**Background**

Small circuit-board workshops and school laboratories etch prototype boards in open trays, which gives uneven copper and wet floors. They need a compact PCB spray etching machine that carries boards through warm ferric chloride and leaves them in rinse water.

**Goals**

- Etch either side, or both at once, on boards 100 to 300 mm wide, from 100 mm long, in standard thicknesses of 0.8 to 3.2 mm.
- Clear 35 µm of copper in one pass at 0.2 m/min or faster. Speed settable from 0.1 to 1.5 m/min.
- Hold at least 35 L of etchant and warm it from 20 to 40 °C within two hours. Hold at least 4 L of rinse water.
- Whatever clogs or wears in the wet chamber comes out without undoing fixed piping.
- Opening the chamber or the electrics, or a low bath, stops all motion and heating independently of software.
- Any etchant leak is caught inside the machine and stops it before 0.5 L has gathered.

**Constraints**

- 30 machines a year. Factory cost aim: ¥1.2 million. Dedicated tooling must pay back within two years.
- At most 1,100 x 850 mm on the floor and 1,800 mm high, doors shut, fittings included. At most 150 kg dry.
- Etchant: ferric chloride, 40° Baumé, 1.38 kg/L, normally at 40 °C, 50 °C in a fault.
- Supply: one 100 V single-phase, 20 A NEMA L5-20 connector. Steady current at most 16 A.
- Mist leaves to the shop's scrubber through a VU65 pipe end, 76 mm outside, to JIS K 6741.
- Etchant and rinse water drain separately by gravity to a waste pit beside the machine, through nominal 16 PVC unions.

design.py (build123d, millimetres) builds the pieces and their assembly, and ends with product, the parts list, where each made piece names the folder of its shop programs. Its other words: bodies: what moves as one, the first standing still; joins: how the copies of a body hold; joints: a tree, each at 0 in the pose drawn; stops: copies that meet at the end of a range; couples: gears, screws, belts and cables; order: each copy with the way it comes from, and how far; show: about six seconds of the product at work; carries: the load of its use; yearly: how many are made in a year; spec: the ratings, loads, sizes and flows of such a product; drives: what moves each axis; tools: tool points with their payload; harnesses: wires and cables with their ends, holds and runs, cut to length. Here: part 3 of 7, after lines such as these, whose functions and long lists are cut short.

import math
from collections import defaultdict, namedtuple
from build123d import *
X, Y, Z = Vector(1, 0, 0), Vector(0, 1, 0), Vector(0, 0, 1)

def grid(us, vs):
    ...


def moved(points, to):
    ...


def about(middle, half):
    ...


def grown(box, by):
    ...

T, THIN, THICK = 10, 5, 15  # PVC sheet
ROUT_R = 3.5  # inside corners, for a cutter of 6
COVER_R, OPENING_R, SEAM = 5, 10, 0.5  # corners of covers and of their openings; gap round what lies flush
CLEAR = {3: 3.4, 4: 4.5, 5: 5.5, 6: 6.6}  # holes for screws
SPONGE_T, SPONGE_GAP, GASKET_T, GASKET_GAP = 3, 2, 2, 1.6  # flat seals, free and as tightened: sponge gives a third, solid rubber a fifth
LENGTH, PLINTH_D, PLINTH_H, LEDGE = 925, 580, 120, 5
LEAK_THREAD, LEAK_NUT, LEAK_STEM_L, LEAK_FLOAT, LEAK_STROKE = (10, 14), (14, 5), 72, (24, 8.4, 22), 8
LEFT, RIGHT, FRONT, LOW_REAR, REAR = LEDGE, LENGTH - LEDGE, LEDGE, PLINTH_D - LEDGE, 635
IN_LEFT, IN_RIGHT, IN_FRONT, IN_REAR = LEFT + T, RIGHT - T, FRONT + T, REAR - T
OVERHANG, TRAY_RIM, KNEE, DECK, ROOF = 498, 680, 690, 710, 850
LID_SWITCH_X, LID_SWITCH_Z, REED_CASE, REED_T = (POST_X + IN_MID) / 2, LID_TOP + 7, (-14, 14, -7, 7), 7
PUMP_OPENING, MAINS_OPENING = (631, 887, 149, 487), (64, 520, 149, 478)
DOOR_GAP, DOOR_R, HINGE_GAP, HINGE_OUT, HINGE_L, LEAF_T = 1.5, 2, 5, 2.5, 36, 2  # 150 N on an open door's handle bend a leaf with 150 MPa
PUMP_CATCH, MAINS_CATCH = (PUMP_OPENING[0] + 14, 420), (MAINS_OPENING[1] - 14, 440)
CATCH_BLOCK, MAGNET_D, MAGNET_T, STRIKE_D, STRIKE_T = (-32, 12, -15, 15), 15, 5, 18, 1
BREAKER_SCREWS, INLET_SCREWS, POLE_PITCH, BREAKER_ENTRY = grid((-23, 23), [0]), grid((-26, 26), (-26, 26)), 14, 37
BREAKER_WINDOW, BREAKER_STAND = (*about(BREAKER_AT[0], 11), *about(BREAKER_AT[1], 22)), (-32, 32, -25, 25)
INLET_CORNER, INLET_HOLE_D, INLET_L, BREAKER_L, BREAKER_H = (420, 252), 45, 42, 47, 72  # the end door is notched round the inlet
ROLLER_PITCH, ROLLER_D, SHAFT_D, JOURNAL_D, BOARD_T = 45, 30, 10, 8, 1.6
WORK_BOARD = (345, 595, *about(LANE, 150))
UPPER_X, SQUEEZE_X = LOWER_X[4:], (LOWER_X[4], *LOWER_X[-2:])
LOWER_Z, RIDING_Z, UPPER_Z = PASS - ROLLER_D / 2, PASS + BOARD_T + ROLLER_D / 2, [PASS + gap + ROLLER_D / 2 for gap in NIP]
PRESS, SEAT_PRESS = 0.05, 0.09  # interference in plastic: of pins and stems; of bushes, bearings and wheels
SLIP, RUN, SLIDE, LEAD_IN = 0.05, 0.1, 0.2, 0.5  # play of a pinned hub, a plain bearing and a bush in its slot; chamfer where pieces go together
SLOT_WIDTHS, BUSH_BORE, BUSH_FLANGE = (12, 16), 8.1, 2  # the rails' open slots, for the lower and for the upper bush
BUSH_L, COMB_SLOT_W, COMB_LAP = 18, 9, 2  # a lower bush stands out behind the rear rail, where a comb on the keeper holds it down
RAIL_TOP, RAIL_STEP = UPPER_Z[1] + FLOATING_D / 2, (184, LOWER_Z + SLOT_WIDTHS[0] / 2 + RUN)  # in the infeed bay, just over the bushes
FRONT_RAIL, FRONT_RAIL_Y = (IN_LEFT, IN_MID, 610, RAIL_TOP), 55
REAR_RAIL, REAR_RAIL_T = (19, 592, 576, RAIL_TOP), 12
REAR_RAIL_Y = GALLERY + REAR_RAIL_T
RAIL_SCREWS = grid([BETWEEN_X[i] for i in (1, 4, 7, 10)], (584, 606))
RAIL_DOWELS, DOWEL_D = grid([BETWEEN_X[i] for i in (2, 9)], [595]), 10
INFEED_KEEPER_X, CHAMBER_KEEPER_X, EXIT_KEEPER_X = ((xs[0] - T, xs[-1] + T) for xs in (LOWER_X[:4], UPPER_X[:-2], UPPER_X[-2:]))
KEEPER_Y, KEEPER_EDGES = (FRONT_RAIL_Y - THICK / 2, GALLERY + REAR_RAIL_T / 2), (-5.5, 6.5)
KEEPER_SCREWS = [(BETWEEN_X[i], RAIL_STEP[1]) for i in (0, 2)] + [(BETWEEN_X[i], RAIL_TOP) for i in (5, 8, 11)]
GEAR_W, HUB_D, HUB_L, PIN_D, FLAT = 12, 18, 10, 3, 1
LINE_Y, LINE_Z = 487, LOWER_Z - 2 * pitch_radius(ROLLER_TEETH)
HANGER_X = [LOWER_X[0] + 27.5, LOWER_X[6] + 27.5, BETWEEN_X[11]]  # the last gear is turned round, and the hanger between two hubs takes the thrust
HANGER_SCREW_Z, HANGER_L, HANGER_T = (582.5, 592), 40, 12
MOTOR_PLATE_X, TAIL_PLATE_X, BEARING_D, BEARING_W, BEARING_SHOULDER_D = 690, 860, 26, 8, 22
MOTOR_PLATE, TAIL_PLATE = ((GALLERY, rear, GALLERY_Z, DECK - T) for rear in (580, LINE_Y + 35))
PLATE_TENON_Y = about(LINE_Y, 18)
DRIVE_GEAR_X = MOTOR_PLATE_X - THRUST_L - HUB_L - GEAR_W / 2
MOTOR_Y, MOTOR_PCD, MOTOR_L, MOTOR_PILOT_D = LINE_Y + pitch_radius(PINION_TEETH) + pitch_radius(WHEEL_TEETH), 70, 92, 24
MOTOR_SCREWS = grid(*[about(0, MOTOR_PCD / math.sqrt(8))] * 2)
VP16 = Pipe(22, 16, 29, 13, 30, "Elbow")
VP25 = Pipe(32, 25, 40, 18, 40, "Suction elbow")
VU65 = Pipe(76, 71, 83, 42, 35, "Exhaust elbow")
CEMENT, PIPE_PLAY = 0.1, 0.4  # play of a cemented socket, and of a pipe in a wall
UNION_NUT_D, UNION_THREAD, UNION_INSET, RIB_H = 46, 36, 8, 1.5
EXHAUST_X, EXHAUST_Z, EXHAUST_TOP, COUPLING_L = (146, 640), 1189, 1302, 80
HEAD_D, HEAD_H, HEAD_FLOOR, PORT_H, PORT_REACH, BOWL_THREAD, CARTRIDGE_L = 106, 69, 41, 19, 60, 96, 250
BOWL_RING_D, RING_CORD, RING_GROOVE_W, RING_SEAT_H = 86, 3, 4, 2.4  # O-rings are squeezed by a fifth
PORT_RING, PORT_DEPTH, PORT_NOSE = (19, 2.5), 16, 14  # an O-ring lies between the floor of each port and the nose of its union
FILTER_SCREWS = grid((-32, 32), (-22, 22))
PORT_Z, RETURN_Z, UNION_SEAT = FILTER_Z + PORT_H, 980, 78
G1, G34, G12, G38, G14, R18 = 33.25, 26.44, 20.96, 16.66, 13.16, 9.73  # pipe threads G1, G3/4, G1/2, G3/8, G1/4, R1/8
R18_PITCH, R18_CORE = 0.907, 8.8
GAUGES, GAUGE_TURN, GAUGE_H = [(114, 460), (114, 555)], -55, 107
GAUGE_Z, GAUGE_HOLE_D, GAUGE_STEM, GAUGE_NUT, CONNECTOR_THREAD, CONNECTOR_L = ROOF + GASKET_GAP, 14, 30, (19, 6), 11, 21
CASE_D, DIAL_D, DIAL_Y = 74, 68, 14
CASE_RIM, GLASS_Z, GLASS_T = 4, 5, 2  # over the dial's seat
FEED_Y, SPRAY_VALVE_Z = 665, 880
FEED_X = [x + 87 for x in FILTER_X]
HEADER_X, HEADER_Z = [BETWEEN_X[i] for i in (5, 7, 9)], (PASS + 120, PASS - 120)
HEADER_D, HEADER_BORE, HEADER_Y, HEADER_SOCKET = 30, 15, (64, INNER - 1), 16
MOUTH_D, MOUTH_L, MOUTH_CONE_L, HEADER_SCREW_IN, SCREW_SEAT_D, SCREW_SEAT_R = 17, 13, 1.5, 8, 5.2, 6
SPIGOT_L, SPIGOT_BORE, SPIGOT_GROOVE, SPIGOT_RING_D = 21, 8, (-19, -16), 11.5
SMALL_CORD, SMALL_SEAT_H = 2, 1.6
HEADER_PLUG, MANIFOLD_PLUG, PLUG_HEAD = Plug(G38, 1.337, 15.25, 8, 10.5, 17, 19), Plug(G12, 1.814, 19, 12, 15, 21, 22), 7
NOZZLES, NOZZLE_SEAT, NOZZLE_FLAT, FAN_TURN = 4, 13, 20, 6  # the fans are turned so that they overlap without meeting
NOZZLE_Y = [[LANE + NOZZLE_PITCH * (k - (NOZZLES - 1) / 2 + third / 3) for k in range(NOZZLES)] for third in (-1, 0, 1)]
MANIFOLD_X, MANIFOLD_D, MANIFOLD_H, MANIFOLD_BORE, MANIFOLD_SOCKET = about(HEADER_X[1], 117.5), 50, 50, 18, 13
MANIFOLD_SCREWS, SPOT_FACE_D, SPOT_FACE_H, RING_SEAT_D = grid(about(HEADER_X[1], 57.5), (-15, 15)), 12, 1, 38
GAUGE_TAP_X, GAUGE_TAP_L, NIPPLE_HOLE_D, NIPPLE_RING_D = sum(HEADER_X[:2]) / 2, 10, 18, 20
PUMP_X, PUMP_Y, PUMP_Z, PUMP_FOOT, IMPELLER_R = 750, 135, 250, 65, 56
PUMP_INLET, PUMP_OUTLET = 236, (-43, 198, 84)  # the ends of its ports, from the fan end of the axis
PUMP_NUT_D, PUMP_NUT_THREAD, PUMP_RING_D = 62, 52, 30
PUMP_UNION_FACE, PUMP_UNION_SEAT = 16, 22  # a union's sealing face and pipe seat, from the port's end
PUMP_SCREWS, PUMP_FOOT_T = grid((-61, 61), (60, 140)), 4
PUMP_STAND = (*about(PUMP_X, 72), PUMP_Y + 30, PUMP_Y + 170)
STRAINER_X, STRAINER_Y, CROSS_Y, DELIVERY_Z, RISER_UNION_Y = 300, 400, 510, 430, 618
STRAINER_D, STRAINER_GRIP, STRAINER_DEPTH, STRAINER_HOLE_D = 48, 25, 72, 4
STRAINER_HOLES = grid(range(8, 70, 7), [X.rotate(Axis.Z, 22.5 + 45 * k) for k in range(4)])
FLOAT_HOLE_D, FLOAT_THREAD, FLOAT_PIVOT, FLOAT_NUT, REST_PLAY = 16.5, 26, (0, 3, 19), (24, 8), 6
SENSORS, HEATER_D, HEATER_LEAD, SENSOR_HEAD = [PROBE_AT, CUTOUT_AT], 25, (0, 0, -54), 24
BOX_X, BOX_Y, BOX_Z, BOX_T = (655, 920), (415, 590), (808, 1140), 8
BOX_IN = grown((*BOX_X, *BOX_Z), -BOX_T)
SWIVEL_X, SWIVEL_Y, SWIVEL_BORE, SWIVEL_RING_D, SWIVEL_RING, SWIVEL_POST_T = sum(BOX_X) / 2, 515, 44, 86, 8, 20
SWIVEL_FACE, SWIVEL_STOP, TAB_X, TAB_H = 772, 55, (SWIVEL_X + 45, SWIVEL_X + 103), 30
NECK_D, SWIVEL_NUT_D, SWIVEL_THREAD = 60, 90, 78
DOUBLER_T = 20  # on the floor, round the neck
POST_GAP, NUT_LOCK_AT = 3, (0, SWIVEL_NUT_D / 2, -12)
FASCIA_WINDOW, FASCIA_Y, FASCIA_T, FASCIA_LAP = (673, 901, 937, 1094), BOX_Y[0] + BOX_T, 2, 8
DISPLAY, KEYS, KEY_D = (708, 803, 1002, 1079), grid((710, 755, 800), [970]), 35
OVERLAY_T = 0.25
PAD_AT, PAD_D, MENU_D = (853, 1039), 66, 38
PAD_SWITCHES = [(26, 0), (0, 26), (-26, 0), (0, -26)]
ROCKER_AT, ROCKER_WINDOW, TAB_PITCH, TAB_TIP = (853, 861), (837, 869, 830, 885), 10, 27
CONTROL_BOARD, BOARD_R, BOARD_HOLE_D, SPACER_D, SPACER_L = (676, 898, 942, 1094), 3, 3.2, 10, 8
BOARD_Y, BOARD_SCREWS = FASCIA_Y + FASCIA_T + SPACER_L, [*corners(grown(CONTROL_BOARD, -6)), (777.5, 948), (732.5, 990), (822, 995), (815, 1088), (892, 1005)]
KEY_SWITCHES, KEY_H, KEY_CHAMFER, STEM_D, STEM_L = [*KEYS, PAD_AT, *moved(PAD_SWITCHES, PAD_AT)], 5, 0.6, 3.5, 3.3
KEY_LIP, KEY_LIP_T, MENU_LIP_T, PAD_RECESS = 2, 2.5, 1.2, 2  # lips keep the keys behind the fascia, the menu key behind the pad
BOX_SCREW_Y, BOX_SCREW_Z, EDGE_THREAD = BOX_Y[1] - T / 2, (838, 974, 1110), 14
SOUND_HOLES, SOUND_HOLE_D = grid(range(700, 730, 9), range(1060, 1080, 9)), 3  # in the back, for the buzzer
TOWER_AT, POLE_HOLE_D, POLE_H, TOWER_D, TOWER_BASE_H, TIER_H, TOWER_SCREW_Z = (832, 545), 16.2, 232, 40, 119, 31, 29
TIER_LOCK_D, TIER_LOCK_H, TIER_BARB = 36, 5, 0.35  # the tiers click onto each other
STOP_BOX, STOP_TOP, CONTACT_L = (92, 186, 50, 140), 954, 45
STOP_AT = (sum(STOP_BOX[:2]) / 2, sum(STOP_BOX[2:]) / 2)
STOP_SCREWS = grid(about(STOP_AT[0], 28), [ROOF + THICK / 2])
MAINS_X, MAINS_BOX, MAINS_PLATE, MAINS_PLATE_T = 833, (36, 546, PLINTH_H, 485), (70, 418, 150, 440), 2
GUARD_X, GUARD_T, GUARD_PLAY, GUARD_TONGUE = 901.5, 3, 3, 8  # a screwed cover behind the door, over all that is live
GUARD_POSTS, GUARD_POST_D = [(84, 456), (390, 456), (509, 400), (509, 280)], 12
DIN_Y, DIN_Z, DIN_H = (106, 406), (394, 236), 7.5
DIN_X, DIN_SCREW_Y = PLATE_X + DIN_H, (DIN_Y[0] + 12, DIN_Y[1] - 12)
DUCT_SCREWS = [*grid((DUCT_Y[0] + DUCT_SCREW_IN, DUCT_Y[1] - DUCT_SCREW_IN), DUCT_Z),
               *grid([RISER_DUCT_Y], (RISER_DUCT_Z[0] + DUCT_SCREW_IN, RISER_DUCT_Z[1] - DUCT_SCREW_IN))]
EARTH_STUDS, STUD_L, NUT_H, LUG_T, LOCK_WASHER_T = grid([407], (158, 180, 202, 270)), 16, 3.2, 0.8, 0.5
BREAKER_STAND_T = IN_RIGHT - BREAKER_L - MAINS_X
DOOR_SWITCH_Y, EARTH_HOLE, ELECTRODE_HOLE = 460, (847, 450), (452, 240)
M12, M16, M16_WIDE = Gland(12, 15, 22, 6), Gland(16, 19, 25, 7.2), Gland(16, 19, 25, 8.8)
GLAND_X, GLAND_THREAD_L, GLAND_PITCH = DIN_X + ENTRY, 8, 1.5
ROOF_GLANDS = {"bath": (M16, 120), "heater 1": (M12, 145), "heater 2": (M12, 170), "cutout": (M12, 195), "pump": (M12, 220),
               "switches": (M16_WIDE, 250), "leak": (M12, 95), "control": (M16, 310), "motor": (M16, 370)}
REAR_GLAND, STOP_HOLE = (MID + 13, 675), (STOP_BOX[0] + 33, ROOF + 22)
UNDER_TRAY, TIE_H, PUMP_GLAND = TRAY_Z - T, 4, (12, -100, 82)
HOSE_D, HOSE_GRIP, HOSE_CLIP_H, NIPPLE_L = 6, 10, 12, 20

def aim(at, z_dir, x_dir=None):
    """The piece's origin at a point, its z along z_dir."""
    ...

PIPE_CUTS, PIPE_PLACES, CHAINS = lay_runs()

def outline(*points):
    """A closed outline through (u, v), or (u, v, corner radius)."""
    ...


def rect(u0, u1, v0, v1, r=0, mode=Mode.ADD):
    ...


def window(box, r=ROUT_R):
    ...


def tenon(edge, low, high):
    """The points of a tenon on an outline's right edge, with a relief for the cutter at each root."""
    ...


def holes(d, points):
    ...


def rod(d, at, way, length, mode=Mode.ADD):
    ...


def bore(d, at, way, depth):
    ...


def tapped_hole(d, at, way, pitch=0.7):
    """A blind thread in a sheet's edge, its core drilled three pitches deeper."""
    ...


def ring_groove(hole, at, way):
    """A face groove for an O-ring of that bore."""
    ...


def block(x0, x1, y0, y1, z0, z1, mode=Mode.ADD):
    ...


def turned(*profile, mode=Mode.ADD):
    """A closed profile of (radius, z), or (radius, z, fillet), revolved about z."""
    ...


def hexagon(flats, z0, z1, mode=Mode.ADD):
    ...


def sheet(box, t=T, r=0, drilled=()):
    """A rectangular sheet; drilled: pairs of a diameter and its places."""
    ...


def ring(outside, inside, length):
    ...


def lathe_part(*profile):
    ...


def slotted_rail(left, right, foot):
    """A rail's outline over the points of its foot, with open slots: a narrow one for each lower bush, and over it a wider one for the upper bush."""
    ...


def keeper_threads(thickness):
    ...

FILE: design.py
def make_front_rail():
    left, right, low, _ = FRONT_RAIL
    with BuildPart() as p:
        with BuildSketch():
            slotted_rail(left, right, [(left, low), (right, low)])
        extrude(amount=THICK)
        keeper_threads(THICK)
    return p.part


def make_rear_rail():
    left, right, low, _ = REAR_RAIL
    with BuildPart() as p:
        with BuildSketch():
            slotted_rail(left, right, [(left, low, 6), (right, low, 6)])
            holes(CLEAR[4], RAIL_SCREWS)
            holes(DOWEL_D, RAIL_DOWELS)
            holes(4, grid(HANGER_X, HANGER_SCREW_Z))
        extrude(amount=REAR_RAIL_T)
        keeper_threads(REAR_RAIL_T)
    return p.part


def keeper(start, end):
    """Shuts the slots, and ends the upper rollers' lift. With its thumb screws out, a roller comes out whole, with gear and bushes: it is
    lifted over the rails, and then either drawn out to the rear, or moved between two headers and tipped out of the hatch, front end first."""
    return sheet((start, end, *KEEPER_EDGES), r=2, drilled=[(CLEAR[5], [(x, 0) for x, _ in KEEPER_SCREWS if start < x < end])])


def make_infeed_keeper():
    return keeper(*INFEED_KEEPER_X)


def make_chamber_keeper():
    return keeper(*CHAMBER_KEEPER_X)


def make_exit_keeper():
    return keeper(*EXIT_KEEPER_X)


def comb(start, end):
    """Welded to a rear keeper. It straddles the upper journals and holds the lower bushes down, against up to 42 N from the line gears."""
    xs = [x for x in UPPER_X if start < x < end]
    with BuildPart() as p:
        with BuildSketch():
            rect(start - COMB_LAP, end + COMB_LAP, LOWER_Z, RAIL_TOP + T, 2)
            holes(SLOT_WIDTHS[0] + SLIDE, grid(xs, [LOWER_Z]))
            with Locations(*grid(xs, [(LOWER_Z + UPPER_Z[1]) / 2])):
                SlotCenterToCenter(UPPER_Z[1] - LOWER_Z, COMB_SLOT_W, rotation=90, mode=Mode.SUBTRACT)
        extrude(amount=THIN)
    return p.part


def make_chamber_comb():
    return comb(*CHAMBER_KEEPER_X)


def make_exit_comb():
    return comb(*EXIT_KEEPER_X)


def make_rail_dowel():
    """Cemented in the inner wall; keeps the rear rail in line with the front one."""
    root, nose, end = DOWEL_D / 2, (DOWEL_D - RUN) / 2, T + REAR_RAIL_T
    return lathe_part((0, 0), (root - LEAD_IN, 0), (root, LEAD_IN), (root, T - 1), (nose, T), (nose, end - 1), (nose - 1, end), (0, end))


def make_shaft_hanger():
    foot, nose, top = REAR_RAIL[2], REAR_RAIL_Y + HANGER_L, LINE_Z + 11
    with BuildPart() as p:
        with BuildSketch():
            outline((REAR_RAIL_Y, foot), (nose, foot, 2), (nose, top, 11), (REAR_RAIL_Y, top))
            holes(SHAFT_D + RUN, [(LINE_Y, LINE_Z)])
        extrude(amount=HANGER_T)
        for z in HANGER_SCREW_Z:
            bore(CLEAR[4], (REAR_RAIL_Y, z, HANGER_T / 2), X, HANGER_L)
    return p.part


def bearing_plate(front, rear, low, high):
    """Its outline. The tenon stands in the drive floor, whose mortises set the distance between the bearings."""
    foot = [(y, -depth, *radius) for depth, y, *radius in tenon(-low, *PLATE_TENON_Y)]
    outline((front, low), *foot, (rear, low), (rear, high), (front, high))


def make_motor_plate():
    with BuildPart() as p:
        with BuildSketch():
            bearing_plate(*MOTOR_PLATE)
            holes(BEARING_SHOULDER_D, [(LINE_Y, LINE_Z)])
            holes(MOTOR_PILOT_D + RUN, [(MOTOR_Y, LINE_Z)])
            holes(CLEAR[4], moved(MOTOR_SCREWS, (MOTOR_Y, LINE_Z)))
        extrude(amount=T)
        bore(BEARING_D - SEAT_PRESS, (LINE_Y, LINE_Z, 0), Z, BEARING_W)  # seat of a 6000 bearing
    return p.part


def make_tail_plate():
    with BuildPart() as p:
        with BuildSketch():
            bearing_plate(*TAIL_PLATE)
            holes(BEARING_SHOULDER_D, [(LINE_Y, LINE_Z)])
        extrude(amount=T)
        bore(BEARING_D - SEAT_PRESS, (LINE_Y, LINE_Z, T), -Z, BEARING_W)  # seat of a 6000 bearing
    return p.part


def make_bearing_outer():
    return ring(BEARING_D, 15.3, BEARING_W)


def make_bearing_inner():
    return ring(15.1, SHAFT_D, BEARING_W)


def make_shaft_seal():
    return lathe_part((5, 0), (6, 0), (7, 5), (9.5, 5), (9.5, 0), (11, 0), (11, 7), (6, 7), (5, 1.5))


def make_conveyor_motor():
    with BuildPart() as p:
        with BuildSketch():
            RectangleRounded(60, 60, 4)
        extrude(amount=52)
        rod(58, (0, 0, 0), Z, MOTOR_L)
        rod(MOTOR_PILOT_D, (0, 0, 0), -Z, 3)
        bore(SHAFT_D + RUN, (0, 0, -3), Z, 28)
        bore(14.2, (0, 0, 19.9), Z, 5.2)
        for at in MOTOR_SCREWS:
            bore(4, (*at, 0), Z, 12)
    return p.part


def make_conveyor_motor_shaft():
    out = MOTOR_PLATE_X + T - DRIVE_GEAR_X + GEAR_W / 2
    with BuildPart() as p:
        turned((0, -out), (4.99, -out), (4.99, 20), (7, 20), (7, 25), (0, 25))  # 10 h8
        block(SHAFT_D / 2 - FLAT, SHAFT_D, -SHAFT_D, SHAFT_D, -out, GEAR_W + HUB_L - out, Mode.SUBTRACT)
    return p.part


def make_work_board():
    return sheet(WORK_BOARD, BOARD_T)


# ---------------------------------------------------------------- Pipes and fittings
def make_pipe(name):
    size, length = PIPE_CUTS[name]
    return ring(size.d, size.bore, length)


def socket(size, way, start=None):
    """A JIS socket that opens along way, its pipe seat at the size's inset from the origin."""
    start, mouth = size.inset if start is None else start, size.inset + size.depth
    rod(size.socket_d, way * start, way, mouth - start)
    bore(size.d + CEMENT, way * size.inset, way, size.depth)


def elbow(size, body_d):
    radius = max(size.inset, body_d / 2 + 0.5)
    with BuildPart() as p:
        with BuildSketch(Plane.XY.offset(radius)):
            Circle(body_d / 2)
            Circle(size.bore / 2, mode=Mode.SUBTRACT)
        revolve(axis=Axis((radius, 0, radius), -Y), revolution_arc=90)
        for way in (X, Z):
            socket(size, way, radius)
    return p.part


def tee(size, body_d):
    reach = size.inset + size.depth / 2
    with BuildPart() as p:
        Cylinder(body_d / 2, 2 * reach)
        rod(body_d - 1, (0, 0, 0), X, reach)
        for way in (X, Z, -Z):
            socket(size, way, max(size.inset, size.socket_d / 2 + 1))
        Cylinder(size.bore / 2, 2 * reach, mode=Mode.SUBTRACT)
        bore(size.bore - 1, (0, 0, 0), X, reach)
    return p.part


def make_elbow():
    return elbow(VP16, 28)


def make_suction_elbow():
    return elbow(VP25, 39)


def make_exhaust_elbow():
    return elbow(VU65, 79)


def make_tee():
    return tee(VP16, 28)


def make_exhaust_tee():
    return tee(VU65, 79)


def make_exhaust_coupling():
    seat, hole, mouth, outside = COUPLING_L - VU65.depth, VU65.bore / 2, (VU65.d + CEMENT) / 2, VU65.socket_d / 2
    return lathe_part((hole, 0), (outside, 0), (outside, COUPLING_L), (mouth, COUPLING_L), (mouth, seat), (hole, seat))


def grip_ribs(d, z0, z1, count):
    """The ribs of a union nut that measures d over them."""
    with BuildSketch(Plane.XY.offset(z0)) as section:
        with PolarLocations(d / 2 - RIB_H, count):
            Rectangle(2 * RIB_H, d / 10)
    extrude(section.sketch, z1 - z0)


def make_valve_body(size):
    """A ball valve with a union at each end: flow along z, stem along x."""
    end, near, far, nut, ball, tail = size.length / 2, size.nut_from, size.nut_to, size.nut_d / 2 - RIB_H, size.ball_d / 2, size.pipe.socket_d / 2
    half = [(ball + 5, near), (nut, near), (nut, far - 2), (nut - 2, far), (tail, far), (tail, end), ((size.pipe.bore - 1) / 2, end)]
    with BuildPart() as p:
        turned(*((r, -z) for r, z in reversed(half)), *half)
        for side in (1, -1):
            grip_ribs(size.nut_d, side * near, side * (far - 3), 12)
        rod(24, (ball + 1, 0, 0), X, size.neck - ball - 1)
        Sphere(ball + 0.05, mode=Mode.SUBTRACT)
        bore(10.1, (0, 0, 0), X, size.neck)
        for way in (Z, -Z):
            bore(size.pipe.d + CEMENT, way * size.inset, way, end)
        with BuildSketch(Plane.YZ.offset(size.neck)):  # stop for the handle's lug
            Circle(12)
            Circle(7, mode=Mode.SUBTRACT)
            rect(-13, 3, -3, 13, mode=Mode.SUBTRACT)
        extrude(amount=3)
    return p.part


def make_valve_handle(size):
    """Ball, stem and handle, standing open."""
    with BuildPart() as p:
        Sphere(size.ball_d / 2)
        rod(10, (0, 0, 0), X, size.neck + 4)
        Cylinder((size.pipe.bore - 1) / 2, size.ball_d + 2, mode=Mode.SUBTRACT)
        with BuildSketch(Plane.YZ.offset(size.neck + 3.5)):
            SlotOverall(size.handle, 18, rotation=90)
        extrude(amount=14)
        fillet(p.faces().sort_by(Axis.X)[-1].edges(), 3)
        block(size.neck + 0.5, size.neck + 4, -3, 3, 7.5, 11.5)
    return p.part


def union_nut(d, thread, lip, z0, z1, ribs):
    r = d / 2 - RIB_H
    with BuildPart() as p:
        turned((thread / 2, z0), (r, z0), (r, z1 - 2), (r - 2, z1), (lip / 2, z1), (lip / 2, z1 - 5), (thread / 2, z1 - 5))
        grip_ribs(d, z0, z1 - 3, ribs)
    return p.part


def make_filter_union():
    with BuildPart() as p:
        turned((0, -PORT_NOSE), (G34 / 2, -PORT_NOSE), (G34 / 2, 0), (15, 0), (15, 46), (20, 46), (20, 71), (14.5, 71), (14.5, 104), (0, 104))
        hexagon(32, 0, 12)
        bore(VP16.bore, (0, 0, -PORT_NOSE), Z, 118)
        bore(VP16.d + CEMENT, (0, 0, UNION_SEAT), Z, 30)
    return p.part


def make_filter_union_nut():
    return union_nut(50, 40, 29.5, 48, 76, 12)


def make_drain_union():
    hole, mouth, outside, crest = VP16.bore / 2, (VP16.d + CEMENT) / 2, VP16.socket_d / 2, UNION_THREAD / 2
    return lathe_part((mouth, -T - VP16.depth), (outside, -T - VP16.depth), (outside, 0), (crest, 0), (crest, 20), (12, 20), (12, 26), (hole, 26), (hole, -T), (mouth, -T))


def make_drain_union_nut():
    return union_nut(UNION_NUT_D, UNION_THREAD, 24.5, 4, 25, 12)


def make_riser_union():
    """Frees the riser, so that the manifolds draw out to the rear once their headers are unplugged."""
    with BuildPart() as p:
        Cylinder(UNION_THREAD / 2, 2 * UNION_INSET)
        for way in (Z, -Z):
            socket(VP16._replace(inset=UNION_INSET), way)
        Cylinder(VP16.bore / 2, 2 * UNION_INSET, mode=Mode.SUBTRACT)
    return p.part


def make_riser_union_nut():
    return union_nut(UNION_NUT_D, UNION_THREAD, VP16.socket_d + SEAM, -UNION_INSET, UNION_INSET + 5, 12)


# ---------------------------------------------------------------- Filters, gauges, spray banks, pump, heaters
def make_filter_head():
    with BuildPart() as p:
        turned((0, 0), (HEAD_D / 2 - 3, 0, 5), (HEAD_D / 2, 38), (HEAD_D / 2, HEAD_H), (BOWL_THREAD / 2, HEAD_H), (BOWL_THREAD / 2, HEAD_FLOOR),
               (14.8, HEAD_FLOOR), (14.8, HEAD_FLOOR + 10), (0, HEAD_FLOOR + 10))
        rod(36, (0, -PORT_REACH, PORT_H), Y, 2 * PORT_REACH)
        for way in (Y, -Y):
            bore(G34, way * PORT_REACH + Z * PORT_H, -way, PORT_DEPTH)
        bore(18, (0, -PORT_REACH, PORT_H), Y, PORT_REACH)  # outlet, from the cartridge's core
        bore(20, (0, 0, 8), Z, HEAD_H)
        bore(18, (0, PORT_REACH, PORT_H), -Y, 30)  # inlet, to the room round the cartridge
        block(-12, 12, 32, 40, PORT_H, HEAD_FLOOR, Mode.SUBTRACT)
        ring_groove(BOWL_RING_D, (0, 0, HEAD_FLOOR), -Z)  # under the bowl's rim
        for at in FILTER_SCREWS:
            bore(5, (*at, 0), Z, 13)
    return p.part


def make_filter_bowl():
    rim, top = HEAD_H - HEAD_FLOOR, CARTRIDGE_L
    return lathe_part((41, 0), (BOWL_THREAD / 2, 0), (BOWL_THREAD / 2, rim), (45, rim), (43.5, top + 13, 20), (14, top + 16), (14, top + 24, 3), (0, top + 24),
                      (0, top - 10), (14.8, top - 10), (14.8, top), (39, top, 5))


def make_filter_cartridge():
    return ring(65, 30, CARTRIDGE_L)


def make_pressure_gauge():
    """A dial gauge on its diaphragm guard; the dial looks along -y."""
    with BuildPart() as p:
        turned((2, -GAUGE_STEM), (G14 / 2, -GAUGE_STEM), (G14 / 2, 0), (9, 0), (9, 14), (31, 16), (31, 52, 4), (20, 59), (7, 59), (7, 76), (0, 76), (0, 30), (2, 30))
        hexagon(22, 0, 10)
        rod(CASE_D, (0, -DIAL_Y - CASE_RIM, GAUGE_H), Y, 32)
        bore(DIAL_D, (0, -DIAL_Y, GAUGE_H), -Y, CASE_RIM)
    return p.part


def make_gauge_seal():
    return ring(22, 13.4, GASKET_T)


def make_gauge_connector():
    """A G1/4 socket, whose flat seal meets the gauge's stem at z = 0, and a compression nut for the hose."""
    with BuildPart() as p:
        hexagon(GAUGE_NUT[0], -5, CONNECTOR_THREAD)
        rod(10, (0, 0, 0), -Z, CONNECTOR_L)
        hexagon(12, -CONNECTOR_L, 10 - CONNECTOR_L)
        bore(G14, (0, 0, 0), Z, CONNECTOR_THREAD)
        bore(4, (0, 0, 0), -Z, CONNECTOR_L)
        bore(HOSE_D, (0, 0, -CONNECTOR_L), Z, HOSE_GRIP)
    return p.part


def make_gauge_dial():
    with BuildPart() as p:
        rod(DIAL_D, (0, 0, 0), Z, 1)
        with BuildSketch(Plane.XY.offset(1)):
            with PolarLocations(28, 13, -45, 270, endpoint=True):
                Rectangle(6, 1)
        extrude(amount=-0.3, mode=Mode.SUBTRACT)
    return p.part


def make_gauge_hand():
    with BuildPart() as p:
        rod(6, (0, 0, 1), Z, 2.5)
        with BuildSketch(Plane.XY.offset(2.5)):
            outline((5, 7), (-17.5, -17), (-17, -17.5), (7, 5))
        extrude(amount=0.5)
    return p.part


def make_gauge_gasket():
    return ring(CASE_D, DIAL_D, GLASS_Z - CASE_RIM)


def make_gauge_glass():
    return ring(CASE_D, 0, GLASS_T)


def make_gauge_bezel():
    r, top = CASE_D / 2, GLASS_Z + GLASS_T
    return lathe_part((r, -4), (r + 2, -4), (r + 2, top + 1, 1.5), (DIAL_D / 2, top + 1), (DIAL_D / 2, top), (r, top))


def header_blank(start=HEADER_Y[0], end=HEADER_Y[1]):
    """Hollow PVC bar. Its z is the machine's y."""
    r, c, hole = HEADER_D / 2, 2 * LEAD_IN, HEADER_BORE / 2
    return lathe_part((hole, start), (r - c, start), (r, start + c), (r, end - c), (r - c, end), (hole, end))

def make_spray_header(k):
    """The nozzles stand on flats and point along x. The wide mouth lets the spigot's O-ring pass the screw's hole untouched."""
    (start, end), mouth = HEADER_Y, MOUTH_D / 2
    floor = end - MOUTH_L - MOUTH_CONE_L
    with BuildPart() as p:
        add(header_blank())
        bore(HEADER_PLUG.core, (0, 0, start), Z, HEADER_PLUG.tapped + THIN)
        bore(HEADER_PLUG.thread, (0, 0, start), Z, HEADER_PLUG.tapped)
        turned((0, floor), (HEADER_BORE / 2, floor), (mouth, end - MOUTH_L), (mouth, end - LEAD_IN), (mouth + LEAD_IN, end), (0, end), mode=Mode.SUBTRACT)
        bore(5, (0, 0, end - HEADER_SCREW_IN), -X, HEADER_D)
        for y in NOZZLE_Y[k]:
            block(NOZZLE_SEAT, HEADER_D, -HEADER_D, HEADER_D, *about(y, NOZZLE_FLAT / 2), Mode.SUBTRACT)
            bore(R18, (0, 0, y), X, HEADER_D)
    return p.part


def make_header_stub():
    """Leads from the manifold across the gallery."""
    return header_blank(HEADER_Y[1], REAR + HEADER_SOCKET)


def spigot_blank():
    nose, collar, tail, step = (HEADER_BORE - SLIDE) / 2, (MOUTH_D - RUN) / 2, (HEADER_BORE - CEMENT) / 2, LEAD_IN - MOUTH_L
    return lathe_part((0, -SPIGOT_L), (nose - LEAD_IN, -SPIGOT_L), (nose, LEAD_IN - SPIGOT_L), (nose, step), (collar, step), (collar, 0),
                      (tail, 0), (tail, SPIGOT_L - LEAD_IN), (tail - LEAD_IN, SPIGOT_L), (0, SPIGOT_L))


def make_header_spigot():
    """Cemented into its stub, whose end is z = 0, with the screw's seat turned away from the board."""
    (front, rear), root = SPIGOT_GROOVE, HEADER_BORE / 2 - SMALL_SEAT_H
    with BuildPart() as p:
        add(spigot_blank())
        bore(SPIGOT_BORE, (0, 0, -SPIGOT_L), Z, 2 * SPIGOT_L)
        turned((root, front), (MOUTH_D, front), (MOUTH_D, rear), (root, rear), mode=Mode.SUBTRACT)
        bore(SCREW_SEAT_D, (-SCREW_SEAT_R, 0, -HEADER_SCREW_IN), -X, MOUTH_D)
    return p.part


def make_screw_plug(size):
    """Its flange bears on z = 0, round a recess for the O-ring."""
    r, recess = size.thread / 2, size.ring / 2 + 2.5
    with BuildPart() as p:
        turned((0, -size.length), (r, -size.length), (r, SMALL_SEAT_H), (recess, SMALL_SEAT_H), (recess, 0), (recess + 2, 0), (recess + 2, 3), (0, 3))
        hexagon(size.flats, 3, PLUG_HEAD)
    return p.part


def make_spray_nozzle():
    with BuildPart() as p:
        turned((0, -5), (R18 / 2, -5), (R18 / 2, 0), (5.5, 0), (5.5, 14), (4, 16), (0, 16))
        hexagon(14, 0, 7)
        turned((0, -5), (2.5, -5), (2.5, 10), (0.6, 12), (0.6, 16), (0, 16), mode=Mode.SUBTRACT)
        with BuildSketch(Plane.XZ):
            outline((-0.2, 13.5), (0.2, 13.5), (1.3, 16.5), (-1.3, 16.5))
        extrude(amount=8, both=True, mode=Mode.SUBTRACT)
    return p.part


def manifold_body(plugs):
    """A bar that lies on the rear wall (y = 0), bored through from end to end, with three stub sockets. So many ends, from the left, are tapped for plugs."""
    start, end = MANIFOLD_X
    line = FEED_Y - REAR
    block(start, end, 0, MANIFOLD_D, *about(0, MANIFOLD_H / 2))
    bore(MANIFOLD_BORE, (start, line, 0), X, end - start)
    for x, way in zip(MANIFOLD_X[:plugs], (X, -X)):
        bore(MANIFOLD_PLUG.core, (x, line, 0), way, MANIFOLD_PLUG.tapped + THIN)
        bore(MANIFOLD_PLUG.thread, (x, line, 0), way, MANIFOLD_PLUG.tapped)
    for x in HEADER_X:
        bore(HEADER_BORE, (x, 0, 0), Y, line)
        bore(HEADER_D + CEMENT, (x, 0, 0), Y, HEADER_SOCKET)
        bore(RING_SEAT_D, (x, 0, 0), Y, RING_SEAT_H)  # for an O-ring 30 x 3
    bore(R18_CORE, (GAUGE_TAP_X, 0, 0), Y, line)
    bore(R18, (GAUGE_TAP_X, 0, 0), Y, GAUGE_TAP_L)
    ring_groove(NIPPLE_RING_D, (GAUGE_TAP_X, 0, 0), Y)
    for x, z in MANIFOLD_SCREWS:
        bore(CLEAR[5], (x, 0, z), Y, MANIFOLD_D)
        bore(SPOT_FACE_D, (x, MANIFOLD_D, z), -Y, SPOT_FACE_H)


def make_upper_manifold():
    with BuildPart() as p:
        manifold_body(2)
        top = (FEED_X[0], FEED_Y - REAR, MANIFOLD_H / 2)
        bore(VP16.d + CEMENT, top, -Z, MANIFOLD_SOCKET)
        bore(VP16.bore, top, -Z, MANIFOLD_H / 2)
    return p.part


def make_lower_manifold():
    with BuildPart() as p:
        manifold_body(1)
        bore(VP16.d + CEMENT, (MANIFOLD_X[1], FEED_Y - REAR, 0), -X, MANIFOLD_SOCKET)
    return p.part


def make_gauge_nipple():
    with BuildPart() as p:
        turned((0, -7), (R18 / 2, -7), (R18 / 2, 0), (5, 0), (5, NIPPLE_L), (0, NIPPLE_L))
        hexagon(13, 0, 6)
        hexagon(12, 10, NIPPLE_L)
        Cylinder(2, 60, mode=Mode.SUBTRACT)
        bore(HOSE_D, (0, 0, NIPPLE_L), -Z, HOSE_GRIP)
    return p.part


def make_hose_clip():
    with BuildPart() as p:
        with BuildSketch():
            outline((-9, 0), (9, 0), (9, HOSE_CLIP_H + 9, 6), (-9, HOSE_CLIP_H + 9, 6))
            holes(HOSE_D, [(0, HOSE_CLIP_H)])
        extrude(amount=THIN)
    return p.part


def make_pump_body():
    """Motor, magnet housing and volute about z, fan end first; the foot lies toward +y."""
    side, along, seat = PUMP_OUTLET
    with BuildPart() as p:
        turned((0, 0), (56, 0, 10), (56, 40), (52, 40), (52, 150), (44, 154), (44, 172), (64, 172), (64, 218, 8), (G1 / 2, 218),
               (G1 / 2, PUMP_INLET), (0, PUMP_INLET))
        block(-68, 68, PUMP_FOOT - PUMP_FOOT_T, PUMP_FOOT, 45, 155)
        block(-30, 30, 35, PUMP_FOOT, 55, 145)
        block(-30, 30, -82, -40, 65, 135)  # terminal box, with its gland
        rod(17, PUMP_GLAND, Y, 20)
        with BuildSketch(Plane.XY.offset(42)):  # cooling ribs
            with PolarLocations(53, 24, 7.5):
                Rectangle(6, 2.5)
        extrude(amount=105)
        with BuildSketch():  # the fan's grille
            with PolarLocations(30, 12):
                SlotOverall(28, 5)
        extrude(amount=4, mode=Mode.SUBTRACT)
        with BuildSketch(Plane.XY.offset(218)):  # bolts of the suction cover
            with PolarLocations(50, 6):
                RegularPolygon(4.6, 6)
        extrude(amount=4)
        rod(G1, (side, 0, along), -Y, seat)
        turned((4, 156), (23, 156), (23, 186), (IMPELLER_R + 3, 186), (IMPELLER_R + 3, 210), (12.5, 210), (12.5, PUMP_INLET), (0, PUMP_INLET),
               (0, 197), (6, 197), (6, 194.2), (4, 194.2), mode=Mode.SUBTRACT)
        bore(VP16.bore, (side, 0, along), -Y, seat)
        for x, z in PUMP_SCREWS:
            bore(CLEAR[6], (x, PUMP_FOOT, z), -Y, PUMP_FOOT_T)
    return p.part


def make_pump_impeller():
    with BuildPart() as p:
        turned((4.05, 156.1), (22, 156.1), (22, 188), (IMPELLER_R, 188), (IMPELLER_R, 191), (9, 191), (9, 194.1), (4.05, 194.1))
        with BuildSketch(Plane.XY.offset(191)):
            with PolarLocations(35, 6):
                Rectangle(42, 3, rotation=25)
        extrude(amount=17)
    return p.part


def make_pump_union():
    """A union's threaded half. It screws on a G1 port of the pump, whose end is z = 0, and stays there."""
    hole, crest = VP25.bore / 2, PUMP_NUT_THREAD / 2
    with BuildPart() as p:
        turned((hole, 0), (crest, 0), (crest, PUMP_UNION_FACE), (hole, PUMP_UNION_FACE))
        hexagon(41, -16, 0)
        bore(G1, (0, 0, 0), -Z, 16)
        ring_groove(PUMP_RING_D, (0, 0, PUMP_UNION_FACE), -Z)
    return p.part


def make_pump_union_nut():
    return union_nut(PUMP_NUT_D, PUMP_NUT_THREAD, VP25.socket_d + SEAM, 4, PUMP_UNION_SEAT + 5, 12)


def pump_adapter(size):
    """A union's tail, cemented on its pipe; the nut draws its flange onto the O-ring."""
    face, seat = PUMP_UNION_FACE, PUMP_UNION_SEAT
    with BuildPart() as p:
        rod(PUMP_NUT_THREAD - 4, (0, 0, face), Z, seat - face)
        rod(VP25.socket_d, (0, 0, seat), Z, 6)
        rod(size.socket_d, (0, 0, seat), Z, size.depth)
        bore(size.d + CEMENT, (0, 0, seat), Z, size.depth)
        bore(size.bore, (0, 0, face), Z, seat - face)
    return p.part


def make_suction_adapter():
    return pump_adapter(VP25)


def make_delivery_adapter():
    return pump_adapter(VP16)


def make_pump_stand():
    return sheet(PUMP_STAND, THICK, drilled=[(6, moved(PUMP_SCREWS, (PUMP_X, PUMP_Y)))])


def make_pump_stand_leg():
    return sheet((*PUMP_STAND[:2], PLINTH_H, PUMP_Z - PUMP_FOOT - THICK))


def make_suction_saddle():
    """Carries the suction valve while the pump is out."""
    with BuildPart() as p:
        with BuildSketch():
            rect(*about(CROSS_Y, 30), PLINTH_H, PUMP_Z)
            holes(VP25.d + CEMENT, [(CROSS_Y, PUMP_Z)])
        extrude(amount=T)
    return p.part


def make_strainer():
    """Slips on the suction pipe, whose end is z = 0; a thumb screw holds it."""
    mouth, hole, outside, end = (VP25.d + PIPE_PLAY) / 2, VP25.bore / 2, STRAINER_D / 2, STRAINER_DEPTH + 12
    with BuildPart() as p:
        turned((mouth + 1, -STRAINER_GRIP), (outside - 1, -STRAINER_GRIP), (outside, 1 - STRAINER_GRIP), (outside, end - 2), (outside - 2, end), (0, end),
               (0, STRAINER_DEPTH + 0.6 * hole), (hole, STRAINER_DEPTH), (hole, 0), (mouth, 0), (mouth, 2 - STRAINER_GRIP))
        with Locations(*(aim(Z * z, way, Z) for z, way in STRAINER_HOLES)):
            Cylinder(STRAINER_HOLE_D / 2, 2 * STRAINER_D, mode=Mode.SUBTRACT)
        bore(5, (0, 0, -STRAINER_GRIP / 2), -X, STRAINER_D)
    return p.part


def make_heater():
    """A quartz immersion heater; its gland bears on z = 0. The lead leaves along the axis, so that a box spanner passes over the head."""
    with BuildPart() as p:
        turned((0, -50), (20, -50, 4), (20, 0), (18, 0), (18, 16), (HEATER_D / 2, 16), (HEATER_D / 2, 292, 10), (0, 292))
        hexagon(46, -12, 0)
        rod(11, HEATER_LEAD, Z, 10)
    return p.part


def make_gland_gasket():
    return ring(48, 36.2, GASKET_T)


def make_sensor_gasket():
    return ring(25, 16.2, GASKET_T)


def sensor(stem_d, length):
    with BuildPart() as p:
        turned((0, -SENSOR_HEAD), (6, -SENSOR_HEAD), (6, 0), (8, 0), (8, 16), (stem_d / 2, 16), (stem_d / 2, length), (0, length))
        hexagon(24, -8, 0)
    return p.part


def make_float_switch():
    """Goes through a plain hole from the bath's side, and is held upright while its lock nut draws the flange (z = 0) onto the gasket. Down is +y."""
    with BuildPart() as p:
        rod(16, (0, 0, 0), -Z, FLOAT_THREAD)
        hexagon(24, 0, 6)
        block(-8, 8, -9, 8, 6, 24)
        block(-5.1, 5.1, -4, 8, 10, 24, Mode.SUBTRACT)
        block(-4, 4, -9, -4, 24, 70)  # the stem, with the reed
        bore(3.1, Vector(FLOAT_PIVOT) - X * 8, X, 16)
    return p.part


def make_float():
    with BuildPart() as p:
        block(-5, 5, -1, 7, 15, 27)
        block(-8, 8, -4, 12, 27, 70)
        rod(3, Vector(FLOAT_PIVOT) - X * 8, X, 16)
    return p.part


def make_leak_switch():
    """Hangs in the well; its flange lies under the bracket, at z = 0. The reed in the stem opens as the float rises."""
    (d, length), stop = LEAK_THREAD, LEAK_FLOAT[2] + LEAK_STROKE - LEAK_STEM_L
    with BuildPart() as p:
        rod(d, (0, 0, 0), Z, length)
        hexagon(LEAK_NUT[0], -4, 0)
        rod(8, (0, 0, 0), -Z, LEAK_STEM_L)
        rod(12, (0, 0, stop), Z, 2)
        rod(12, (0, 0, -LEAK_STEM_L), -Z, 2)
    return p.part


def make_leak_float():
    return ring(*LEAK_FLOAT)


def make_temperature_probe():
    return sensor(6, 120)


def make_overheat_cutout():
    return sensor(10, 150)


def make_earth_electrode():
    """Earths the bath, and with it shafts and board: a cracked heater trips the breaker."""
    return sensor(8, 60)


# ---------------------------------------------------------------- Control box, tower and stop button
def make_swivel_ring():
    return ring(SWIVEL_RING_D, SWIVEL_BORE, SWIVEL_RING)


def make_swivel_base():
    """The union's threaded half; its sealing face is z = 0."""
    foot, hole, crest = DECK + SWIVEL_RING - SWIVEL_FACE, SWIVEL_BORE / 2, SWIVEL_THREAD / 2
    return lathe_part((hole, foot), (34, foot), (34, -26), (crest, -26), (crest, 0), (30.5, 0), (30.5, -RING_SEAT_H), (26.5, -RING_SEAT_H), (26.5, 0), (hole, 0))


def make_swivel_neck():
    """Cemented through the box's floor and its doubler, and welded on top."""
    top, hole = BOX_IN[2] + DOUBLER_T + THIN - SWIVEL_FACE, SWIVEL_BORE / 2
    return lathe_part((hole, 0), (36, 0), (36, 9.9), (NECK_D / 2, 9.9), (NECK_D / 2, top), (hole, top))


def make_swivel_nut():
    with BuildPart() as p:
        add(union_nut(SWIVEL_NUT_D, SWIVEL_THREAD, NECK_D + SLIDE, -24, 15, 8))
        bore(3, NUT_LOCK_AT, -Y, T)  # for the set screw that keeps it from turning with the box
    return p.part


def make_swivel_post():
    return sheet((*about(SWIVEL_Y, SWIVEL_STOP), DECK, BOX_Z[0] - POST_GAP), SWIVEL_POST_T)


def make_swivel_tab():
    return sheet((*TAB_X, BOX_Z[0] - TAB_H, BOX_Z[0]))


def make_box_front():
    with BuildPart() as p:
        with BuildSketch():
            rect(*BOX_X, *BOX_Z)
            window(FASCIA_WINDOW)
            window(ROCKER_WINDOW)
        extrude(amount=BOX_T)
    return p.part


def make_box_side():
    return sheet((FASCIA_Y, BOX_Y[1], *BOX_Z), BOX_T, drilled=[(CLEAR[4], grid([BOX_SCREW_Y], BOX_SCREW_Z))])


def make_box_top():
    return sheet((*BOX_IN[:2], FASCIA_Y, BOX_Y[1]), BOX_T, drilled=[(POLE_HOLE_D, [TOWER_AT])])


def make_box_floor():
    return sheet((*BOX_IN[:2], FASCIA_Y, BOX_Y[1]), BOX_T, drilled=[(NECK_D + CEMENT, [(SWIVEL_X, SWIVEL_Y)])])


def make_floor_doubler():
    """Cemented on the floor, and welded to front, sides and neck. 200 N at the box's top bend the 28 of both sheets with 4 MPa, the neck with 4.4."""
    with BuildPart() as p:
        with BuildSketch():
            rect(*BOX_IN[:2], FASCIA_Y, BOX_Y[1] - T - SEAM)
            window((*grown(ROCKER_WINDOW, 2 * FASCIA_LAP)[:2], BOX_Y[0], FASCIA_Y + 2 * FASCIA_T))  # for the switch plate
            holes(NECK_D + CEMENT, [(SWIVEL_X, SWIVEL_Y)])
        extrude(amount=DOUBLER_T)
    return p.part


def make_box_back():
    with BuildPart() as p:
        block(*BOX_IN[:2], BOX_IN[2] + 0.3, BOX_IN[3] - 0.3, 0, T)
        for z in BOX_SCREW_Z:
            for x, way in zip(BOX_IN[:2], (X, -X)):
                tapped_hole(4, (x, z, T / 2), way)
        for at in SOUND_HOLES:
            bore(SOUND_HOLE_D, (*at, 0), Z, T)
    return p.part


def make_fascia():
    with BuildPart() as p:
        with BuildSketch():
            rect(*grown(FASCIA_WINDOW, FASCIA_LAP), 3)
            window(DISPLAY, 1.5)
            holes(KEY_D + 1, KEYS)
            holes(PAD_D + 1, [PAD_AT])
        extrude(amount=FASCIA_T)
    return p.part


def make_overlay():
    """One closed film over fascia, keys and display, stuck on the fascia alone. Its print is left off."""
    return sheet(grown(FASCIA_WINDOW, -SLIDE), OVERLAY_T, r=ROUT_R)


def make_switch_plate():
    with BuildPart() as p:
        with BuildSketch():
            rect(*grown(ROCKER_WINDOW, FASCIA_LAP), 3)
            window((*about(ROCKER_AT[0], 9.6), *about(ROCKER_AT[1], 14.1)), 1)
        extrude(amount=FASCIA_T)
    return p.part


def key(d, lip_t, stems):
    with BuildPart() as p:
        rod(d + 2 * KEY_LIP, (0, 0, 0), Z, lip_t)
        rod(d, (0, 0, 0), Z, KEY_H)
        chamfer(p.edges().group_by(Axis.Z)[-1], KEY_CHAMFER)
        for at in stems:
            bore(STEM_D - PRESS, (*at, 0), Z, STEM_L)
    return p.part


def make_round_key():
    return key(KEY_D, KEY_LIP_T, [(0, 0)])


def make_menu_key():
    return key(MENU_D, MENU_LIP_T, [(0, 0)])


def make_direction_pad():
    with BuildPart() as p:
        add(key(PAD_D, KEY_LIP_T, PAD_SWITCHES))
        bore(MENU_D + 1, (0, 0, 0), Z, KEY_H)
        bore(MENU_D + 1 + 2 * KEY_LIP, (0, 0, 0), Z, PAD_RECESS)
    return p.part


def make_key_switch():
    with BuildPart() as p:
        block(-3, 3, -3, 3, 0, 3.5)
        rod(STEM_D, (0, 0, 3.5), Z, 4.5)
    return p.part


def make_display():
    with BuildPart() as p:
        block(*grown(DISPLAY, 3), 0, SPACER_L)
        block(*grown(DISPLAY, -0.6), SPACER_L, SPACER_L + FASCIA_T - 0.5)
    return p.part


def on_board(points):
    """From the machine's (x, z) to the control board's own (x, y): it is seen from the rear."""
    return [(CONTROL_BOARD[1] - x, z - CONTROL_BOARD[2]) for x, z in points]


def make_control_board():
    left, right, low, high = CONTROL_BOARD
    return sheet((0, right - left, 0, high - low), BOARD_T, r=BOARD_R, drilled=[(BOARD_HOLE_D, on_board(BOARD_SCREWS))])


def make_board_spacer():
    return ring(SPACER_D, 3, SPACER_L)


def make_rocker_body():
    with BuildPart() as p:
        block(-11, 11, -16, 16, 0, 2)
        with BuildSketch():
            RectangleRounded(19, 28, 1)
        extrude(amount=-20)
        with BuildSketch(Plane.YZ):  # barbs behind the plate
            outline((-14.6, -FASCIA_T), (-14, -8), (14, -8), (14.6, -FASCIA_T))
        extrude(amount=4, both=True)
        block(-7.1, 7.1, -11.5, 11.5, -7, 2, Mode.SUBTRACT)
        bore(2.1, (-8.6, 0, -1), X, 17.2)
        for y in about(0, TAB_PITCH / 2):  # tabs 4.8 x 0.8
            block(-2.4, 2.4, *about(y, 0.4), -TAB_TIP, -20)
    return p.part


def make_rocker():
    with BuildPart() as p:
        with BuildSketch(Plane.YZ):
            outline((-10, -3), (10, -6), (10, 4), (0, 4.5), (-10, 7.5))
        extrude(amount=7, both=True)
        rod(2, (-8.5, 0, 0), X, 17)
    return p.part


def make_tower_pole():
    return lathe_part((6, -20), (8, -20), (8, 0), (13, 0), (13, 3), (9, 3), (9, POLE_H + 20), (6, POLE_H + 20))


def tier_step(z):
    """The profile of a barbed spigot or its socket, from the face at z to the axis."""
    r, top = TIER_LOCK_D / 2, z + TIER_LOCK_H
    return (r, z), (r, top - 2), (r + TIER_BARB, top - 2), (r - TIER_BARB, top), (0, top)


def make_tower_base():
    """Hollow: the leads run up through it to the first tier, whose contacts feed the others. The unit's own screw holds its foot."""
    r, hole = TOWER_D / 2, TIER_LOCK_D / 2 - 2
    with BuildPart() as p:
        turned((9, 0), (13, 0), (14, 12), (r, 14), (r, 36), (r - 0.5, 37), (r, 38), (r, TOWER_BASE_H), *tier_step(TOWER_BASE_H)[:-1],
               (hole, TOWER_BASE_H + TIER_LOCK_H), (hole, 23), (6, 23), (6, 20), (9, 20))
        add(aim((r - 0.5, 0, TOWER_SCREW_Z), X) * make_pan_screw(4, 6))
    return p.part


def make_tower_tier():
    r = TOWER_D / 2
    return lathe_part(*reversed(tier_step(0)), (r - 0.6, 0), (r, 0.6), (r, TIER_H - 0.6), (r - 0.6, TIER_H), *tier_step(TIER_H))


def make_tower_cap():
    return lathe_part(*reversed(tier_step(0)), (TOWER_D / 2, 0), (TOWER_D / 2, 8, 3), (0, 8))


STOP_INSIDE = grown(STOP_BOX, -THIN)


def make_stop_box_front():
    return sheet((*STOP_BOX[:2], ROOF, STOP_TOP - THIN), THIN)


def make_stop_box_rear():
    with BuildPart() as p:
        with BuildSketch():
            rect(*STOP_BOX[:2], ROOF, STOP_TOP - THIN)
            holes(CLEAR[4], STOP_SCREWS)
            window((*about(STOP_HOLE[0], 4), ROOF - T, STOP_HOLE[1] + 4))  # goes down over the cable
        extrude(amount=THIN)
    return p.part


def make_stop_box_side():
    return sheet((*STOP_INSIDE[2:], ROOF, STOP_TOP - THIN), THIN)


def make_stop_box_top():
    return sheet(STOP_BOX, THIN, drilled=[(22.3, [STOP_AT])])  # IEC 60947-5-1 panel hole


def make_stop_box_block():
    left, right, front, _ = grown(STOP_INSIDE, -3)
    with BuildPart() as p:
        block(left, right, front, STOP_INSIDE[3], 0, THICK)
        for x, z in STOP_SCREWS:
            tapped_hole(4, (x, STOP_INSIDE[3], z - ROOF), -Y)
    return p.part


def make_stop_button_body():
    return lathe_part((0, -20), (11, -20), (11, 0), (14.5, 0), (14.5, 7), (13, 9), (7.05, 9), (7.05, -3), (9, -3), (9, -10), (0, -10))


def make_stop_button():
    return lathe_part((0, -6), (8.5, -6), (8.5, -3), (7, -3), (7, 13), (15, 13), (20, 17), (20, 22, 2), (0, 24))


def make_stop_contact_block():
    with BuildPart() as p:
        block(-15, 15, -20, 20, -CONTACT_L, 0)
        bore(22, (0, 0, 0), -Z, 17)
    return p.part


def make_reed_case():
    """A reed switch and its magnet come in like cases."""
    return sheet(REED_CASE, REED_T, r=2)


# ---------------------------------------------------------------- Mains box
def make_mains_box_back():
    return sheet(MAINS_BOX, drilled=[(4, grid(DIN_SCREW_Y, DIN_Z) + DUCT_SCREWS), (GUARD_POST_D + CEMENT, GUARD_POSTS), (M12.thread, [ELECTRODE_HOLE])])


def make_mains_box_side():
    return sheet((MAINS_X, IN_RIGHT, *MAINS_BOX[2:]), THIN)


def make_mains_box_roof():
    return sheet((MAINS_X - T, IN_RIGHT, *MAINS_BOX[:2]), drilled=[(size.thread, [(GLAND_X, y)]) for size, y in ROOF_GLANDS.values()])


def make_mains_guard():
    """Clear, so that the fuses are seen. Its foot stands behind the door's sill, and only the breaker's nose passes it."""
    front, rear, _, high = grown(MAINS_OPENING, -GUARD_PLAY)
    front, low, y, z = front + HINGE_GAP, MAINS_OPENING[2] - GUARD_TONGUE, INLET_CORNER[0] - GUARD_PLAY, INLET_CORNER[1] + GUARD_PLAY
    with BuildPart() as p:
        with BuildSketch():
            outline(*((u, v, ROUT_R) for u, v in [(front, low), (y, low), (y, z), (rear, z), (rear, high), (front, high)]))
            window((*BREAKER_WINDOW[:2], *grown(BREAKER_WINDOW, GUARD_PLAY)[2:]), DOOR_R)
            window(grown((MAINS_CATCH[0] - CATCH_BLOCK[1], REAR, *about(MAINS_CATCH[1], CATCH_BLOCK[3])), GUARD_PLAY))
            holes(CLEAR[4], GUARD_POSTS)
        extrude(amount=GUARD_T)
    return p.part


def make_guard_post():
    """Cemented into the box's back; the guard lies on z = 0."""
    with BuildPart() as p:
        rod(GUARD_POST_D, (0, 0, 0), -Z, GUARD_X - MAINS_X + T)
        tapped_hole(4, (0, 0, 0), -Z)
    return p.part


def make_breaker_stand():
    return sheet(BREAKER_STAND, BREAKER_STAND_T, r=3, drilled=[(4, BREAKER_SCREWS)])


def make_mains_plate():
    return sheet(MAINS_PLATE, MAINS_PLATE_T, r=4, drilled=[(CLEAR[4], grid(DIN_SCREW_Y, DIN_Z) + DUCT_SCREWS), (4, EARTH_STUDS)])


def make_din_rail():
    """Top-hat rail 35 x 7.5, IEC 60715, along x."""
    half = [(13.5, 0), (13.5, DIN_H - 1), (17.5, DIN_H - 1), (17.5, DIN_H), (12.5, DIN_H), (12.5, 1)]
    with BuildPart() as p:
        with BuildSketch(Plane.YZ.offset(DIN_Y[0])):
            outline(*half, *((-u, v) for u, v in reversed(half)))
        extrude(amount=DIN_Y[1] - DIN_Y[0])
        for x in DIN_SCREW_Y:
            bore(CLEAR[4], (x, 0, 0), Z, 1)
    return p.part


def screw_clamp(x, side, height, entry, shoulder, d):
    """A wire entry in the top or bottom of a housing, and the sunk screw that closes it."""
    bore(d, (x, side * height / 2, entry), -Y * side, 1)
    bore(d, (x, side * (height / 2 - 5), shoulder), -Z, 4)
